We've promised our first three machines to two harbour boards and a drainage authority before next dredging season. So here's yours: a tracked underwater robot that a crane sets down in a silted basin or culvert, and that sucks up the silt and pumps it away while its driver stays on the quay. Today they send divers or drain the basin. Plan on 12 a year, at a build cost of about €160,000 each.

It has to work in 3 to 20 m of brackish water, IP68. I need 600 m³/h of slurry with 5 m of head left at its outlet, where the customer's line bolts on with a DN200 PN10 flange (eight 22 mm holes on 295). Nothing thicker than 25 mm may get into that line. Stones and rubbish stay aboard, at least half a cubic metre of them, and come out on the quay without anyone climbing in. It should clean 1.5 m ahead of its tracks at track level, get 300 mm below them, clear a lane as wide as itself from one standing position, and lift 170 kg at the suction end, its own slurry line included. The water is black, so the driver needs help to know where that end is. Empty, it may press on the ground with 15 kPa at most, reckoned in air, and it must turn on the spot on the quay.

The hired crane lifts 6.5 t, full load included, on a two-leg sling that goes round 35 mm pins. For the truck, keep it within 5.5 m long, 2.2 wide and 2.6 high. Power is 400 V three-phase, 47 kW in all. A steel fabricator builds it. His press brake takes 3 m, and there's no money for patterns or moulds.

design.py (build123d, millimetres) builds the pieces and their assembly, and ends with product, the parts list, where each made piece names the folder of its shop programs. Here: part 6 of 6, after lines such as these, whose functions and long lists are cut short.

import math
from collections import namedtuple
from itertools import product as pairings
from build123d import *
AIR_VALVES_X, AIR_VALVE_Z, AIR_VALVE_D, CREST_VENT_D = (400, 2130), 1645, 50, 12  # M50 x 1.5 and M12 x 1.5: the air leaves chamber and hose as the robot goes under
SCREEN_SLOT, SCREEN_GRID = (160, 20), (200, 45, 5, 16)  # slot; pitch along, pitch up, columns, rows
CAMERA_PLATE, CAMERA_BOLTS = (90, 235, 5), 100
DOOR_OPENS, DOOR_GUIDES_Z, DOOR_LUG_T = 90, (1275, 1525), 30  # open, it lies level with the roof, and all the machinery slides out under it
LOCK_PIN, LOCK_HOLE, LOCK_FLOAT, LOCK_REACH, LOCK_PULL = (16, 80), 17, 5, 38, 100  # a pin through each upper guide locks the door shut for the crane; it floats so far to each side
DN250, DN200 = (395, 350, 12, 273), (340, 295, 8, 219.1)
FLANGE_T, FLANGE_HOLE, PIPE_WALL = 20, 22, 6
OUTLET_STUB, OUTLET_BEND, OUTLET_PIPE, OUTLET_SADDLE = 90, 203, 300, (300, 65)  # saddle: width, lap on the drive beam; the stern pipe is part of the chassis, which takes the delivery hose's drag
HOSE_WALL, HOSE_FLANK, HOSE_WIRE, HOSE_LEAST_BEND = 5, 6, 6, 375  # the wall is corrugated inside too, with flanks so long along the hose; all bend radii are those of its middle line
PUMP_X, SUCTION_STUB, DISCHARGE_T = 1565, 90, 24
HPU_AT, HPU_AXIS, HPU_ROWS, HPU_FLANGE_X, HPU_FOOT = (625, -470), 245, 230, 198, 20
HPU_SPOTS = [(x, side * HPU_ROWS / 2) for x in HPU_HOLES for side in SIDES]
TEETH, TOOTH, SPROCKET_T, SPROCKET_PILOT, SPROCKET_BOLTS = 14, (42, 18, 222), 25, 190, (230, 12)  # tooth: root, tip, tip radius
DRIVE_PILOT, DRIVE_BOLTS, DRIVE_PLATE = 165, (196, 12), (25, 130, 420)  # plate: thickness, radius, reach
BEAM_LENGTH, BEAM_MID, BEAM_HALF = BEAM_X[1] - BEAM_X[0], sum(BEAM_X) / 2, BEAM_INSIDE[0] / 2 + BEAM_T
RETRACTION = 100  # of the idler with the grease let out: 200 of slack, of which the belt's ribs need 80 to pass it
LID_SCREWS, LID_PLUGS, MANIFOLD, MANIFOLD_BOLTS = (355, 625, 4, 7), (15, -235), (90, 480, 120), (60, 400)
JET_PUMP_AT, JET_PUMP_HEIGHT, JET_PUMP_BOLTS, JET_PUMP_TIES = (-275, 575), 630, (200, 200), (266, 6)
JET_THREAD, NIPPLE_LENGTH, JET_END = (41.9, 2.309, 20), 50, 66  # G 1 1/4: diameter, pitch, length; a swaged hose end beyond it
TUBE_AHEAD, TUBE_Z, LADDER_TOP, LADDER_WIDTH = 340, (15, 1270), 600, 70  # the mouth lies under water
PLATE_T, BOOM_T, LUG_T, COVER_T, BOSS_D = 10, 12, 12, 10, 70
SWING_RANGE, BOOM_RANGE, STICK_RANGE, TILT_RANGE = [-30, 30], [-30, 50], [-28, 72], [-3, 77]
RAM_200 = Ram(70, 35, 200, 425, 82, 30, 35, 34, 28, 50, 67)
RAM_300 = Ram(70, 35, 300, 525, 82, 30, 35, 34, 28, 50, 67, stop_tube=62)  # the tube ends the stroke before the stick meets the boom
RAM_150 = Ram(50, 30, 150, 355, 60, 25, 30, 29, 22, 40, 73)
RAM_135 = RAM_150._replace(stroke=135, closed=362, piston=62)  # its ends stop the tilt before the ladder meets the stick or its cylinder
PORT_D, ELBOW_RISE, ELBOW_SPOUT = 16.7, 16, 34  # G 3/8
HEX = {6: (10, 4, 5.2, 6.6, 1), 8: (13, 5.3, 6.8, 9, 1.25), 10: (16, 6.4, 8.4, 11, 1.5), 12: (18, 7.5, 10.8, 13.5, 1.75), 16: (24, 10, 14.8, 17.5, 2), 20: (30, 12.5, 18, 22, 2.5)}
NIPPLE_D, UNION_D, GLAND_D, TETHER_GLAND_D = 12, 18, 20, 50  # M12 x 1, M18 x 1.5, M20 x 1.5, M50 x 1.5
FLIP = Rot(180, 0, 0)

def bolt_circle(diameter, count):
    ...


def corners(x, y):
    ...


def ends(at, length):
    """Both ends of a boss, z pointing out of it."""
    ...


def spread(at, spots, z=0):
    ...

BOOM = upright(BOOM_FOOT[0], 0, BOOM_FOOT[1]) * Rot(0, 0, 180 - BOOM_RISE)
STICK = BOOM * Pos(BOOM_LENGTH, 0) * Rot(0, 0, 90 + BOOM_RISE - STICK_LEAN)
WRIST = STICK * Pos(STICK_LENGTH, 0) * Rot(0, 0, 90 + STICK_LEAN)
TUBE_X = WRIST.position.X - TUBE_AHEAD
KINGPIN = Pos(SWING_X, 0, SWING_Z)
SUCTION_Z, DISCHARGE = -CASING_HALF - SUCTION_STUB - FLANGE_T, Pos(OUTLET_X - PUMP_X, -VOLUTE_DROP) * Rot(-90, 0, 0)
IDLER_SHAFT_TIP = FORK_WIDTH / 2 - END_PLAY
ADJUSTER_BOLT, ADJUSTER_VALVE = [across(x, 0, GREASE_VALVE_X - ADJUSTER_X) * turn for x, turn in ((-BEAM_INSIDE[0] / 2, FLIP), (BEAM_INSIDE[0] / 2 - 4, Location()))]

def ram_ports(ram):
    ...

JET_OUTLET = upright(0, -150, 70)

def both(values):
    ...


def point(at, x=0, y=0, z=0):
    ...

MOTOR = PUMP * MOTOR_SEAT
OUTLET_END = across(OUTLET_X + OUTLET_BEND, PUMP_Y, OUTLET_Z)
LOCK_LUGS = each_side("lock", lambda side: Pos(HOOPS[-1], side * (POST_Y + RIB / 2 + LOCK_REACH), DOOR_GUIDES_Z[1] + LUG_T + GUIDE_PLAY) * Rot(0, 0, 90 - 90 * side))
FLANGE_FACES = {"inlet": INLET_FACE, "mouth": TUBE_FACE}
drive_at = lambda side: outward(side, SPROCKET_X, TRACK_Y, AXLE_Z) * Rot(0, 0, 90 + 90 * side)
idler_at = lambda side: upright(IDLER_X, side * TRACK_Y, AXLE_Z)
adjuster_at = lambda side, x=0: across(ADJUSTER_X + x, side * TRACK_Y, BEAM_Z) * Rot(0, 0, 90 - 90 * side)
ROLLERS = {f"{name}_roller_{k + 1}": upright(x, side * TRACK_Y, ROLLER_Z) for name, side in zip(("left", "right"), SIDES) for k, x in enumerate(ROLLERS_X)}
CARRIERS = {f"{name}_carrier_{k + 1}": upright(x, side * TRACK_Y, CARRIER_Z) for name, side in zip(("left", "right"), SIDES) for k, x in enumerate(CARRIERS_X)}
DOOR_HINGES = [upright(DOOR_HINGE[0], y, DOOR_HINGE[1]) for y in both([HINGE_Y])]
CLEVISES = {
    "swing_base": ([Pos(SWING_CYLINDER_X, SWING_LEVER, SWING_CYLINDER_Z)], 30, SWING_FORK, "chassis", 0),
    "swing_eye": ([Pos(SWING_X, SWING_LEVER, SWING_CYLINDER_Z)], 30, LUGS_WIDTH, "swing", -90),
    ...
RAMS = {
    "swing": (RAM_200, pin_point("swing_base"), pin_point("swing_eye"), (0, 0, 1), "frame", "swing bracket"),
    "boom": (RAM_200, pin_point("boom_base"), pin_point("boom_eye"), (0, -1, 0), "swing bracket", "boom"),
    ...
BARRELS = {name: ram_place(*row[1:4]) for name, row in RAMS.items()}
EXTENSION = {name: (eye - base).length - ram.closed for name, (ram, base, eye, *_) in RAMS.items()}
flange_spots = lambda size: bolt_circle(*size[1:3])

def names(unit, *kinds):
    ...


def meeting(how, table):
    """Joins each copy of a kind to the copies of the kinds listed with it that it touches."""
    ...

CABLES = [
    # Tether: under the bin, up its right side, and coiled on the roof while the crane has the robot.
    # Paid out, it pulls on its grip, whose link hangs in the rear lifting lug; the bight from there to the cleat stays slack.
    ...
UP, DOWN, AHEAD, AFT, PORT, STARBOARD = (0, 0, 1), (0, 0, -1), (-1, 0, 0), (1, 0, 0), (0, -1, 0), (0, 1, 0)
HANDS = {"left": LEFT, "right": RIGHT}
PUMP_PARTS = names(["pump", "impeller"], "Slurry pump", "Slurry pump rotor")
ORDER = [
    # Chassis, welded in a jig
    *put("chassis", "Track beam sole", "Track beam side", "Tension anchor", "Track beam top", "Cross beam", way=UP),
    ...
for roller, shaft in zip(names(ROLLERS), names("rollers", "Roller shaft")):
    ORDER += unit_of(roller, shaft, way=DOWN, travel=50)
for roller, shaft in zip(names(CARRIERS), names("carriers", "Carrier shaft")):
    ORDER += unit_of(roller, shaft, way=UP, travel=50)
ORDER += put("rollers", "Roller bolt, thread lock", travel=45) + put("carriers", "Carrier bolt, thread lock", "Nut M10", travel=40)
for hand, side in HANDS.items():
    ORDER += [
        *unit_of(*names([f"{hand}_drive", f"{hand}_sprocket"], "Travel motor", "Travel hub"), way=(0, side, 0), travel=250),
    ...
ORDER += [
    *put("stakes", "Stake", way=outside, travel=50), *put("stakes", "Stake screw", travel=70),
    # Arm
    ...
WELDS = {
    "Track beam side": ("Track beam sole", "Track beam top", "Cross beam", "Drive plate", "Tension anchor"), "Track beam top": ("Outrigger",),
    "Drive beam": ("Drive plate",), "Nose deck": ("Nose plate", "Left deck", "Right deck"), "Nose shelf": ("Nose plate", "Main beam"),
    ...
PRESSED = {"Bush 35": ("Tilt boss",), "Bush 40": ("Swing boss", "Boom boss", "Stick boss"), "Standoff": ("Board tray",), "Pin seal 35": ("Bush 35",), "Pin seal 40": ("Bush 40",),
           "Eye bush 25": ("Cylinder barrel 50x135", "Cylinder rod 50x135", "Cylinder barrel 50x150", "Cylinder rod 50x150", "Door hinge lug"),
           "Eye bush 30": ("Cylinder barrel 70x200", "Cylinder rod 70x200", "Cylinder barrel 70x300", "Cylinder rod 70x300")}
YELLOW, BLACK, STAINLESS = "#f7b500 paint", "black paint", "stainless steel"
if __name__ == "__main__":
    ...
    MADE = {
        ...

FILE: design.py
        ("mild steel S235", YELLOW): (
            "Stake", "Floor skin", "Roof skin", "Side skin", "Front skin", "Bulkhead", "Post", "Cross rib", "Rail", "Short rail", "Runner", "Pump bearer", "Power unit bearer",
            "Inlet riser", "Flange DN250", "Left guard arm", "Right guard arm", "Guard bar", "Camera plate", "Sonar arm", "Saddle pad", "Valve pad", "Guide striker", "Door skin", "Door guide",
            "Valve box base", "Valve box outer end", "Valve box inner end", "Valve box rim", "Lid flange", "Valve box lid", "Lid end", "Clamp bar", "Suction tube", "Mouth guard", "Jet lance",
            "Bulkhead rib", "Screen web", "Screen sill", "Roof web", "Door stop", "Plug boss", "Jet nozzle", "Chamber rail", "Ramp", "Ramp rib", "Toe plate", "Chute", "Chute bracket", "Inlet flange", "Lock lug", "Pin stop"),
        ("structural steel S355", YELLOW): (
            "Lifting lug", "Tapped lifting lug", "Hinge horn", "Door hinge lug", "Door cylinder lug", "Swing boss", "Swing back", "Swing lever", "Swing web", "Left swing cheek", "Right swing cheek",
            "Boom boss", "Left boom plate", "Right boom plate", "Boom top", "Boom bottom", "Boom lug", "Stick boss", "Left stick plate", "Right stick plate", "Stick front", "Stick back", "Stick lug",
            "Ladder plate", "Tilt boss", "Boom cylinder lug", "Boom nose", "Stick cylinder lug", "Tilt cylinder lug", "Shoe bar", "Tilt shoe", "Lifting rail", "Inlet doubler",
            "Wear strip", "Push cylinder lug", "Push bar", "Push bar cap", "Push wedge", "Push guide", "Boom diaphragm", "Wall rib"),
        ("stainless steel 316", STAINLESS): ("Screen", "Keeper", "Hose hoop"),
        ("alloy steel 42CrMo4", "chrome"): ("Kingpin", "Boom pin", "Stick pin", "Tilt pin"),
        ("alloy steel 42CrMo4", "nickel-plated"): ("Lifting pin", "Lug pin", "Swing cylinder pin", "Boom cylinder pin", "Stick cylinder pin", "Long clevis pin", "Short clevis pin", "Push bar pin"),
        ("acetal (POM)", "black plastic"): ("Pod strap", "Swing cylinder shim", "Spacer ring"),
        ("aluminium 6061-T6", "#2b2b28 anodised aluminium"): ("Pod tube", "Pod nose", "Pod cap"),
        ("rubber NBR", "black rubber"): ("Manifold gasket", "Gasket DN200", "Gasket DN250", "Lid gasket"),
        ("phosphor bronze", "bronze"): ("Bush 35", "Bush 40"),
        ("acetal (POM)", "#f7b500 plastic"): ("Pod saddle",), ("wear steel 450 HB", BLACK): ("Sprocket",), ("mild steel S235", BLACK): ("Chassis pin stop",),
        ("aluminium 5052-H32", "aluminium"): ("Board tray",), ("FR4", "green"): ("Control board",),
    }
    STANDARD = {
        "Washer M20": "ISO7089 M20", "Flange bolt": "ISO4017 M20x65", "Suction bolt": "ISO4017 M20x30", "Outlet bolt": "ISO4017 M20x45", "Nut M20": "ISO4032 M20",
        "Bolt M16x30, thread lock": "ISO4017 M16x30", "Pump bolt, thread lock": "ISO4017 M16x40", "Roller bolt, thread lock": "ISO4017 M12x35",
        "Carrier bolt, thread lock": "ISO4017 M10x35", "Guide bolt, thread lock": "ISO4017 M10x80", "Shoe bolt, thread lock": "ISO4017 M10x16",
        "Relief valve bolt": "ISO4017 M20x50", "Bolt M10x20": "ISO4017 M10x20", "Earth screw": "ISO4017 M10x16", "Cleat bolt": "ISO4017 M10x70",
        "Stake screw": "ISO4762 M10x20", "Bolt M10x25": "ISO4017 M10x25", "Bolt M10x35": "ISO4017 M10x35", "Strap bolt": "ISO4017 M10x65", "Nut M10": "ISO4032 M10",
        "Lid screw": "ISO4762 M8x20", "Screw M8x16, thread lock": "ISO4762 M8x16", "Pod screw": "ISO4762 M6x25", "Tray screw": "ISO4762 M6x12", "Clamp screw": "ISO4762 M6x45",
        "Jet clamp screw": "ISO4762 M6x80",
        "Twin clamp bolt": "ISO4017 M10x50", "Saddle bolt": "ISO4017 M10x40", "Washer M10": "ISO7089 M10",
        "Power unit bolt": "ISO4017 M16x50", "Tie screw": "ISO4762 M10x160", "Board screw": "ISO7045 M3x6", "Standoff": "STANDOFF M3x8", "Pod O-ring": "ORING 184x5",
    }
    # Tightened to 120 N m, and their heads painted over: twelve grip with 100 kN on bare faces, against 57 kN of torque and belt pull
    HIGH_TENSILE = {"Bolt M12x40, thread lock": "ISO4017 M12x40 10.9", "Drive screw, thread lock": "ISO4762 M12x45 10.9"}

    def thread(d, spots, start, end, pitch=None, male=False):
        return [{"male": male, "d": d, "pitch": pitch or HEX[d][4], "from": [x, y, start], "to": [x, y, end]} for x, y in spots]

    def unit(sold_as, material, finish, grams, threads=()):
        return {"bought": sold_as, "material": material, "finish": finish, "grams": grams, "threads": list(threads)}

    def ram_pieces(ram, barrel_grams, rod_grams):
        size = f"{ram.bore}x{ram.stroke}"
        sold_as = f"hydraulic cylinder {ram.bore}/{ram.rod} x {ram.stroke}, eye ends for {ram.pin} mm pins, 180 bar, with hose-burst valves in the ports and linear position encoder in the rod"
        if ram.stop_tube:
            sold_as += f", stop tube of {ram.stop_tube} mm, net stroke {ram.stroke - ram.stop_tube}"
        ports = [{"male": False, "d": PORT_D, "pitch": 1.337, "from": [x, ram.tube / 2 + 10, 0], "to": [x, ram.tube / 2 - 2, 0]} for x in ram_ports(ram)]
        return {f"Cylinder barrel {size}": unit(sold_as, "steel", YELLOW, barrel_grams, ports), f"Cylinder rod {size}": unit(sold_as, "stainless steel, hard chromed", "chrome", rod_grams)}

    CENTRE = [(0, 0)]
    TRAVEL_DRIVE = ("hydraulic travel drive, 3330 N m at the hub: two-speed axial piston motor 40/24 cm3 that shifts by its load, with case drain, 45:1 planetary gearbox, "
                    "spring brake 90 N m, speed encoder, face seal")
    ROLLER_UNIT = "track roller 140 x 140, double flange, hardened, oil-filled for life, with metal face seals and end blocks"
    CARRIER_UNIT = "carrier roller 100 x 140, waisted, hardened, oil-filled for life, with metal face seals and end blocks"
    CAMERA_UNIT = "underwater camera with ring of LED lamps, 24 V 30 W, 100 m, on a clamping ball mount"
    IDLER_UNIT = "track idler 390 x 40, hardened, oil-filled for life, with metal face seals and shaft"
    ADJUSTER_UNIT = "track adjuster: grease cylinder with 150 of stroke and nitrogen recoil, 38 kN preload, 50 kN at the end of its 25 of recoil"
    # 680 m3/h are 3.85 m/s in the hose, which keeps gravel moving; the chamber is then 0.34 bar under the water round it
    PUMP_UNIT = ("submersible slurry pump DN200, 680 m3/h at 9 m, motor 400 V 30 kW 980 rpm IP68: casing, impeller and adjustable wear plate of 27 % chromium white iron, "
                 "hand hole, air release, oil chamber, double mechanical seal, leak probe and thermistors")
    JET_UNIT = "submersible jet pump 400 V 4 kW IP68, 20 m3/h at 4 bar"
    HOSE_UNIT = (f"suction hose DN250 x 4750, corrugated inside and out: {HOSE_WALL} mm of rubber-coated fabric plies over a {HOSE_WIRE} mm wire helix, "
                 f"least bend radius {HOSE_LEAST_BEND}, built-in PN10 flanges")
    JET_NUT = thread(JET_THREAD[0], CENTRE, 0, -JET_THREAD[2], JET_THREAD[1])
    PLUG_THREAD, PROBE_THREAD = thread(UNION_D, CENTRE, 0, -12, 1.5, male=True), thread(GLAND_D, CENTRE, 0, -16, 1.5, male=True)
    thread_in = lambda at, d, depth, pitch=None: [{"male": False, "d": d, "pitch": pitch or HEX[d][4], "from": list(at.position), "to": list(point(at, z=-depth))}]
    nipple_thread = lambda at: [{**thread_in(at * Pos(0, 0, NIPPLE_LENGTH), JET_THREAD[0], JET_THREAD[2], JET_THREAD[1])[0], "male": True}]
    PUMP_THREADS = [hole for face, depth in ((Pos(0, 0, SUCTION_Z) * FLIP, FLANGE_T), (DISCHARGE * FLIP, DISCHARGE_T)) for at in spread(face, flange_spots(DN200)) for hole in thread_in(at, 20, depth)]
    BOUGHT = {
        "Track belt": unit("rubber track 500 x 90 x 80, steel cords and iron cores", "rubber", "black rubber", 215000),
        "Travel motor": unit(TRAVEL_DRIVE, "ductile iron", BLACK, 30000, thread(12, bolt_circle(*DRIVE_BOLTS), -BEAM_HALF, 20 - BEAM_HALF)),
        "Travel hub": unit(TRAVEL_DRIVE, "alloy steel", BLACK, 25000, thread(12, bolt_circle(*SPROCKET_BOLTS), -SPROCKET_T / 2, -SPROCKET_T / 2 - 19)),
        "Track roller": unit(ROLLER_UNIT, "alloy steel", BLACK, 8600),
        "Roller shaft": unit(ROLLER_UNIT, "alloy steel", BLACK, 3100),
        "Carrier roller": unit(CARRIER_UNIT, "alloy steel", BLACK, 3500),
        "Carrier shaft": unit(CARRIER_UNIT, "alloy steel", BLACK, 2650),
        "Idler wheel": unit(IDLER_UNIT, "cast steel", BLACK, 22000),
        "Idler shaft": unit(IDLER_UNIT, "alloy steel", BLACK, 1300, [hole for at in ends(Location(), 2 * IDLER_SHAFT_TIP) for hole in thread_in(at, 16, 30)]),

        "Adjuster barrel": unit(ADJUSTER_UNIT, "steel", BLACK, 11500, thread_in(ADJUSTER_BOLT, 16, 22) + thread_in(ADJUSTER_VALVE, 16, 22, 1.5)),
        "Adjuster ram": unit(ADJUSTER_UNIT, "stainless steel, hard chromed", "chrome", 4500, thread(16, CENTRE, 0, 22)),
        "Grease valve": unit("grease fill and release valve for a track adjuster, M16 x 1.5", "stainless steel", STAINLESS, 90, thread(16, CENTRE, 0, -14, 1.5, male=True)),
        "Heavy washer": unit("heavy washer DIN 7349 17, 40 x 6, stainless", "stainless steel 316", STAINLESS, 49),
        "Pod anode": unit("zinc disc anode 50 x 14, one screw", "zinc", "zinc", 155),
        "Anode": unit("zinc disc anode 120 x 26, one bolt", "zinc", "zinc", 1750),
        "Inlet elbow": unit("butt-weld elbow EN 10253 DN250, 90 degrees, short radius", "mild steel S235", YELLOW, 15800),
        "Outlet elbow": unit("butt-weld elbow EN 10253 DN200, 90 degrees, short radius", "mild steel S235", BLACK, 10100),
        "Outlet sleeve": unit("fabric-reinforced rubber pipe sleeve DN200, for 219 pipe, wall 10, 150 long, 6 bar", "rubber NBR", "black rubber", 1300),
        "Sleeve clamp": unit("heavy bolt hose clamp 227 to 239 mm, 30 wide, stainless", "stainless steel 316", STAINLESS, 390),
        "Weld nipple": unit("weld nipple DIN 2982 G 1 1/4 x 50", "mild steel S235", YELLOW, 185, nipple_thread(Location())),
        "Pin seal 35": unit("pin dust seal 35 x 45 x 4, wiper lip in a steel case, lets grease out", "rubber NBR", "black rubber", 7),
        "Pin seal 40": unit("pin dust seal 40 x 50 x 4, wiper lip in a steel case, lets grease out", "rubber NBR", "black rubber", 8),
        "Jet hose end": unit("swaged hose end DN32 for a 45 mm hose, with swivel nut G 1 1/4", "stainless steel 316", STAINLESS, 600, JET_NUT),
        "Eye bush 30": unit("fabric-reinforced phenolic and PTFE plain bearing with two lip seals, grease-free, 120 MPa, bore 30, outside 38, 35 long", "bakelite", "#3a342c plastic", 20),
        "Eye bush 25": unit("fabric-reinforced phenolic and PTFE plain bearing with two lip seals, grease-free, 120 MPa, bore 25, outside 32, 30 long", "bakelite", "#3a342c plastic", 13),
        "Lock pin": unit("ball lock pin 16 x 80 with T-handle, stainless", "stainless steel", STAINLESS, 230),
        "Door valve": unit("double counterbalance valve with flow divider and relief valve set to 80 bar, G 3/8", "steel", YELLOW, 7500),
        "Slurry pump": unit(PUMP_UNIT, "cast iron", "grey paint", 386000, PUMP_THREADS),
        "Slurry pump rotor": unit(PUMP_UNIT, "stainless steel", STAINLESS, 116000),
        "Hydraulic power unit": unit("subsea hydraulic power unit 400 V 7.5 kW, 22 l/min at 155 bar, 60 l, filled", "stainless steel 316", STAINLESS, 345000, thread(16, HPU_SPOTS, 0, HPU_FOOT)),
        "Junction box": unit("oil-filled junction box 400 V 100 A IP68, with fuses, three motor contactors with 24 V coils, overload, thermistor and leak relays, earth bar, "
                             "24 V 480 W power supply, water-blocked penetrators and its own compensator", "stainless steel 316", STAINLESS, 47500),
        "Compensator": unit("oil compensator 5 l, 0.3 bar, rolling diaphragm, with a reed switch near each end of its stroke", "acetal (POM)", "black plastic", 11000),
        "Floor grommet": unit("rubber grommet for a 110 mm hole, 4 mm sheet", "rubber", "black rubber", 25),
        "Sill grommet": unit("rubber grommet for a 110 mm hole, 6 mm sheet", "rubber", "black rubber", 28),
        "Door seal": unit("hollow seal profile 20 x 11, EPDM, vented, as a frame 560 x 855 with vulcanised corners", "rubber EPDM", "black rubber", 280),
        "Vacuum relief valve": unit("vacuum relief valve DN250 PN10, spring-loaded disc, opens at 0.4 bar, 700 m3/h at 0.45 bar", "stainless steel 316", STAINLESS, 21000),
        "Air valve": unit("air vent check valve M50 x 1.5, bore 35, rubber disc, opens at 0.005 bar, with flat seal", "acetal (POM)", "black plastic", 130, thread(AIR_VALVE_D, CENTRE, 0, -14, 1.5, male=True)),
        "Air valve nut": unit("locknut M50 x 1.5, acetal", "acetal (POM)", "black plastic", 10, thread(AIR_VALVE_D, CENTRE, 0, 6, 1.5)),
        "Level switch": unit("vibrating-rod level switch for settled solids under water, 24 V 0.5 W, IP68, M20 x 1.5, with flat seal", "stainless steel 316", STAINLESS, 330, PROBE_THREAD),
        "Vacuum sensor": unit("differential pressure transmitter 0 to 1 bar, flush diaphragm, 24 V 0.5 W, 4 to 20 mA, IP68, M20 x 1.5, with flat seal", "stainless steel 316", STAINLESS, 260, PROBE_THREAD),
        "Spare hole plug": unit("screw plug M20 x 1.5 x 16, hexagon head, with flat seal", "stainless steel 316", STAINLESS, 118, PROBE_THREAD),
        "Sensor nut": unit("locknut DIN 80705 M20 x 1.5", "stainless steel 316", STAINLESS, 15, thread(GLAND_D, CENTRE, 0, 6, 1.5)),
        "Crest vent": unit("air vent check valve M12 x 1.5, bore 8, opens at 0.005 bar, with bonded seal", "stainless steel 316", STAINLESS, 35, thread(CREST_VENT_D, CENTRE, 0, -10, 1.5, male=True)),
        "Tether cleat": unit("heavy pipe clamp DIN 3015-2, 30 mm, with cover plate", "PP", "black plastic", 170),
        "Tether grip": unit("cable stocking for 30 mm cable, 20 kN, stainless, with 10 mm quick link and bend restrictor", "stainless steel 316", STAINLESS, 700),
        "Cable tie": unit("cable tie 7.6 x 250", "PA6", "white plastic", 3.5),
        "Twin clamp": unit("twin pipe clamp DIN 3015-3, 2 x 16 mm, with cover plate", "PP", "#9aa83a plastic", 90),
        "Earth lug": unit("tube cable lug 16 mm2, M10", "copper", "tinned copper", 12),
        "Toothed washer": unit("toothed lock washer DIN 6797 A 10.5, stainless", "stainless steel 316", STAINLESS, 0.9),
        "Union nut": unit("locknut DIN 80705 M18 x 1.5", "stainless steel 316", STAINLESS, 12, thread(UNION_D, CENTRE, 0, 6, 1.5)),
        "Tether gland": unit("brass cable gland M50 x 1.5, cable 27 to 35 mm, IP68", "brass", "nickel-plated", 330, thread(TETHER_GLAND_D, CENTRE, 0, -9, 1.5, male=True)),
        "Tether gland nut": unit("locknut M50 x 1.5", "brass", "nickel-plated", 48, thread(TETHER_GLAND_D, CENTRE, 0, 5, 1.5)),
        "Cable gland": unit("stainless cable gland M20 x 1.5, potted as a water-blocked penetrator, cable 7 to 13 mm, IP68, 10 bar", "stainless steel 316", STAINLESS, 45, thread(GLAND_D, CENTRE, 0, -9, 1.5, male=True)),
        "Valve bank": unit("valve bank, 8 proportional valves NG6 24 V 0.8 A with load-holding and port relief valves", "aluminium", "aluminium", 32900, thread(10, corners(*MANIFOLD_BOLTS), 0, 22)),
        "Bulkhead union": unit("hydraulic bulkhead union 12L, M18 x 1.5, with bonded seal", "stainless steel 316", STAINLESS, 110, thread(UNION_D, CENTRE, 0, -21, 1.5, male=True)),
        "Bleed plug": unit("screw plug M18 x 1.5 with bonded seal", "stainless steel 316", STAINLESS, 55, PLUG_THREAD),
        "Case relief valve": unit("case relief valve M18 x 1.5, bore 12, opens at 0.5 bar, 22 l/min at 0.7 bar, with bonded seal", "stainless steel 316", STAINLESS, 120, PLUG_THREAD),
        "Vacuum port": unit("vacuum test port M18 x 1.5 with check valve, sealing cap and bonded seal", "stainless steel 316", STAINLESS, 95, PLUG_THREAD),
        "Jet pump casing": unit(JET_UNIT, "cast iron", "#d99a12 paint", 24000, thread(10, corners(*JET_PUMP_BOLTS), 0, 22) + thread(10, bolt_circle(*JET_PUMP_TIES), 135, 115)
                                + nipple_thread(JET_OUTLET)),
        "Jet pump motor": unit(JET_UNIT, "cast iron", BLACK, 56000),
        "Camera mount": unit(CAMERA_UNIT, "stainless steel 316", STAINLESS, 900, thread(8, pairings([0], both([CAMERA_BOLTS / 2])), 0, -16)),
        "Camera": unit(CAMERA_UNIT, "stainless steel 316", STAINLESS, 1400),
        "Sonar head": unit("scanning sonar head on stem, 24 V 6 W, with depth sensor", "stainless steel 316", "#5c4a32 paint", 5200, thread(20, CENTRE, 0, -32, male=True)),
        "Hose clamp": unit("pipe clamp DIN 3015, 16 mm, with cover plate", "PP", "#9aa83a plastic", 55),
        "Jet hose clamp": unit("pipe clamp DIN 3015, 45 mm, with cover plate", "PP", "#9aa83a plastic", 150),
        "Suction hose": unit(HOSE_UNIT, "rubber-coated fabric", "#242226 rubber", 65500),
        "Hose end": unit(HOSE_UNIT, "steel", BLACK, 14000),
        "Port elbow": unit("adjustable hydraulic elbow G 3/8 to 12L", "stainless steel 316", STAINLESS, 120, thread(PORT_D, CENTRE, 0, -10, 1.337, male=True)),
        "Grease nipple": unit("grease nipple M12x1, DIN 71412 A, straight, stainless", "stainless steel", STAINLESS, 9, thread(NIPPLE_D, CENTRE, 0, -5.5, 1, male=True)),
        "Circlip 30": {**unit("shaft circlip DIN 471 30 x 1.5, groove 28.6 x 1.6, stainless", "stainless spring steel 301", STAINLESS, 3.3), "flexible": True},
        "Circlip 25": {**unit("shaft circlip DIN 471 25 x 1.2, groove 23.9 x 1.3, stainless", "stainless spring steel 301", STAINLESS, 1.8), "flexible": True},
        **ram_pieces(RAM_200, 7000, 4500), **ram_pieces(RAM_300, 8100, 5750), **ram_pieces(RAM_135, 3450, 2600), **ram_pieces(RAM_150, 3400, 2350),
    }

    BODIES = {
        "swing bracket": ["swing", "swing_eye", "boom_pivot", "boom_base"], "boom": ["boom", "boom_eye", "stick_pivot", "stick_base", "jet_clamp"],
        "stick": ["stick", "stick_eye", "tilt_pivot", "tilt_base", "hose_clamps"], "suction tube": ["tube", "tilt_eye", "mouth", "shoe"], "tail door": ["door", "door_base"],
        "impeller": ["impeller"], "push floor": ["push_floor", "push_eye"],
        **{f"{hand} fork": [f"{hand}_fork", f"{hand}_axle"] for hand in HANDS},
        **{name.replace("_", " "): [name] for name in [*ROLLERS, *CARRIERS, *LOCK_LUGS, *(f"{hand}_{wheel}" for hand in HANDS for wheel in ("sprocket", "idler")),
                                                       *(f"{ram}_{half}" for ram in RAMS for half in ("barrel", "rod"))]},
    }

    def joint(name, on, moves, at, axis, travel=None, kind="hinge"):
        return {"name": name, "type": kind, "on": on, "moves": moves, "at": list(at.position), "axis": list(axis), **({"range": travel} if travel else {})}

    adjuster = lambda hand: names(f"{hand}_fork", "Adjuster ram") + names(f"{hand}_adjuster", "Adjuster barrel")
    locks = lambda pulled: {name.replace("_", " "): pulled for name in LOCK_LUGS}
    JOINTS = [
        joint("swing", "frame", "swing bracket", KINGPIN, UP, SWING_RANGE),
        joint("boom", "swing bracket", "boom", BOOM, STARBOARD, BOOM_RANGE),
        joint("stick", "boom", "stick", STICK, STARBOARD, STICK_RANGE),
        joint("tilt", "stick", "suction tube", WRIST, PORT, TILT_RANGE),
        {**joint("door", "frame", "tail door", DOOR_HINGES[0], PORT, [0, DOOR_OPENS]), "after": locks(LOCK_PULL)},
        joint("impeller", "frame", "impeller", MOTOR, STARBOARD),
        joint("push floor", "frame", "push floor", CLEVISES["push_eye"][0][0], AFT, [0, RAM_150.stroke], "slide"),
        *[joint(name.replace("_", " "), "frame", name.replace("_", " "), at, PORT) for name, at in {**ROLLERS, **CARRIERS}.items()],
        # Pulled before the door is opened; they then hold it open, through its hinges
        *[{**joint(name.replace("_", " "), "frame", name.replace("_", " "), at, UP, [0, LOCK_PULL], "slide"), "loose": True} for name, at in LOCK_LUGS.items()],
    ]
    for hand, side in HANDS.items():
        JOINTS += [joint(f"{hand} track", "frame", f"{hand} sprocket", drive_at(side), PORT),
                   {**joint(f"{hand} recoil", "frame", f"{hand} fork", adjuster_at(side), AFT, [0, RETRACTION], "slide"), "holds_by": adjuster(hand)},
                   joint(f"{hand} idler", f"{hand} fork", f"{hand} idler", idler_at(side), PORT)]
    for name, (ram, _, _, pin_axis, base_body, _) in RAMS.items():
        words = name.replace("_", " ")
        JOINTS += [joint(f"{words} barrel", base_body, f"{words} barrel", BARRELS[name], pin_axis),
                   joint(f"{words} rod", f"{words} barrel", f"{words} rod", BARRELS[name], Plane(BARRELS[name]).x_dir, [-EXTENSION[name], ram.stroke - ram.stop_tube - EXTENSION[name]], "slide")]

    def ram_drive(joint_name, ram, rated, peak, speed):
        """Rated: at the shortest lever of the range; peak: at the longest. The supply gives 155 bar, and port reliefs hold the swing cylinder
        to 35 bar on its bore and 47 on its rod side, the stick cylinder's bore to 116, the door's to 80 and the push floor's to 90.
        A cylinder has no brake: load-holding valves lock it"""
        return {"joint": joint_name, "by": [names(f"{ram}_barrel")[0], names(f"{ram}_rod")[0]], "rated": rated, "peak": peak, "speed": speed, "brake": True}

    product = {
        "name": "Tracked underwater desilting robot",
        "yearly": 12,
        "pieces": {
            **{kind: {"folder": kind.removeprefix("Chassis ").lower().replace(" ", "_"), "material": material, "finish": finish} for (material, finish), kinds in MADE.items() for kind in kinds},
            **{kind: {"bought": size, **({"material": "rubber NBR"} if "ORING" in size else {"material": "stainless steel 316", "finish": STAINLESS})} for kind, size in STANDARD.items()},
            **{kind: {"bought": size, "material": "bolt steel 23MnB4", "finish": "zinc flake"} for kind, size in HIGH_TENSILE.items()},
            **BOUGHT,
        },
        "bodies": {"frame": [], **{body: names(units) for body, units in BODIES.items()}},
        "joins": [*meeting("weld", WELDS), *meeting("press", PRESSED), *meeting("glue", {"Door seal": ("Door skin",), "Gasket DN200": ("Slurry pump",)}),
                  *meeting("tie", {"Cable tie": ("Guard bar", "Left guard arm")}), [*names("tether"), names("bin", "Tapped lifting lug")[1], "linked"],
                  *[["Outlet sleeve-1", name, "clamp"] for name in names(["sleeve", "outlet", "chassis"], "Sleeve clamp", "Outlet stub")],
                  *[["Suction hose-1", end, "crimp"] for end in names(FLANGE_FACES, "Hose end")]],  # the hose's maker vulcanises its ends in
        "joints": JOINTS,
        "loops": [{"between": [f"{name.replace('_', ' ')} rod", eye_body], "at": list(eye), "axis": list(pin_axis)} for name, (_, _, eye, pin_axis, _, eye_body) in RAMS.items()],
        # The taut belt holds the idler against the adjuster, whose ram bottoms when the grease is let out
        "stops": [stop for hand in HANDS for stop in ({"joint": f"{hand} recoil", "at": 0, "between": names(f"{hand}_idler", "Idler wheel") + names(f"{hand}_track")},
                                                      {"joint": f"{hand} recoil", "at": RETRACTION, "between": adjuster(hand)})],
        "couples": [{"follows": f"{hand} idler", "drive": f"{hand} track", "between": names(f"{hand}_idler", "Idler wheel") + names(f"{hand}_sprocket", "Sprocket"), "belt": names(f"{hand}_track")[0]}
                    for hand in HANDS],
        "rolls": {"along": list(AHEAD), "wheels": [[f"{hand} track", names(f"{hand}_sprocket", "Sprocket")[0]] for hand in HANDS]},
        # The tilt's range serves to keep the tube upright, and the controller bars the poses that the hose can't follow
        "slings": [["Suction hose-1", "frame", "suction tube"]],
        "drives": [
            # Torque in the low range, speed in the high one. It turns on the spot under water, and on land with its chamber empty.
            *[{"joint": f"{hand} track", "by": names(f"{hand}_drive", "Travel motor") + names(f"{hand}_sprocket", "Travel hub"), "rated": 3330, "peak": 3750, "speed": 60, "brake": True} for hand in HANDS],
            ram_drive("swing", "swing", 1900, 2300, 10), ram_drive("boom", "boom", 6700, 8900, 10), ram_drive("stick", "stick", 4200, 6700, 15), ram_drive("tilt", "tilt", 1650, 3100, 20),
            ram_drive("door", "left_door", 750, 2350, 15),  # the left and the right cylinder together
            ram_drive("push floor", "push", 11300, 17600, 150),  # pulling and pushing; a full load drags with 6.6 kN
            {"joint": "impeller", "by": PUMP_PARTS, "rated": 290, "peak": 580, "speed": 5880},
        ],
        # The arm carries 260 kg at full reach: 90 of tube, and 170 of full hose and spoil
        "tools": [{"on": "Mouth guard-1", "at": [TUBE_X, 0, TUBE_Z[0] - PLATE_T], "payload_kg": 170}],
        "digs": names(["tube", "shoe"], "Suction tube", "Mouth guard", "Jet lance", "Jet nozzle", "Tilt shoe"),
        # 400 V 3~, 80 A in all, from the shore cabinet (isolator, 100 A fuses, insulation monitor, main contactor on the stop button's safety relay)
        # by one tether (4 x 16 mm2 in 90 C rubber, pilot cores, four screened pairs, aramid braid) to the junction box. There each motor has its fuses, contactor and overload relay:
        #   slurry pump 30 kW 56 A, 4 x 16 mm2; power unit 7.5 kW 15 A, 4 x 2.5 mm2; jet pump 4 kW 8 A, 4 x 1.5 mm2.
        #   Each motor has its own earth core, and 16 mm2 straps bond bin and chassis to the box's earth bar.
        #   A sensor cable each brings the leak probe and thermistors of the pump, and the power unit's oil sensors, to relays that drop their contactor and report on the pilot cores.
        #   Likewise the level switch stops the slurry pump when the chamber is full, and the compensator's switches stop the power unit when the valve box gains or loses oil.
        #   The vacuum sensor's current goes up the fourth pair to a gauge on the console, which shows a choked mouth, hose or screen. All three take 24 V from the box.
        # 24 V 20 A from the power supply in the junction box, with the RS-485 link, two video pairs and three contactor coils, by one cable to the control board in the pod. From its terminals:
        #   16 valve coils of 0.8 A, eight at a time, each on a MOSFET, behind a 7.5 A fuse; the three contactor coils, each on a MOSFET;
        #   two cameras with lamps, 1.25 A each; sonar 0.25 A; the encoders of the four arm cylinders on one RS-485 chain, and those of the push floor, both travel motors and the door on another.
        #   Each of these branches has a self-resetting fuse. The pod is pumped down to 0.7 bar through its vacuum port, and a pressure sensor on the board reports a leak.
        # Oil at 155 bar, 22 l/min, from the power unit to the valve bank, and from there two hoses to each arm cylinder, the push floor's, each travel motor and the door valve; each travel motor drains to the tank.
        # The spring brakes lift with the travel motors' pressure, and load-holding valves lock the cylinders. The stop button on the console opens
        # the main contactor, and the board centres the valves and drops the contactors when its link falls silent.
        # The robot pumps with its hose under water, from 2.3 m of depth. The chamber keeps stones, rubbish and coarse sand; the silt goes out by the stern flange.
        # The DN250 delivery hose with its reducer for that flange, the tether's end ashore, cabinet and console are left out
        "cables": CABLES,
        "order": ORDER,
        "show": [
            {"move": {"roll": 500, "boom": 15, "stick": 15, "tilt": 30}, "seconds": 1.3},
            {"move": {"boom": -12, "stick": 44, "tilt": 34, "swing": -25, "impeller": 720}, "seconds": 1.3},
            {"move": {"swing": 25, "impeller": 2160, **locks(LOCK_PULL)}, "seconds": 1.8, "steady": True},
            {"move": {"swing": 0, "boom": 10, "stick": 0, "tilt": 10, "door": 80}, "seconds": 1.4},
            {"move": {"push floor": RAM_150.stroke}, "seconds": 0.5},
            {"move": {"push floor": 0}, "seconds": 0.5},
            {"move": {"boom": 0, "tilt": 0, "door": 0}, "seconds": 1},
            {"move": locks(0), "seconds": 0.3},
        ],
        "spec": {"grams": 3500000, "volts": 400, "watts": 47000, "ip": 68, "depth_m": 20, "use": "under water, outdoor", "mates": [["Stern flange-1", "PCD 295"]],
                 "flows": [{"of": "water", "bar": 1.2, "in": [TUBE_X, 0, TUBE_Z[0] + 30], "out": list(point(OUTLET_END, z=OUTLET_PIPE)), "bore": SCREEN_SLOT[1]}]},
    }
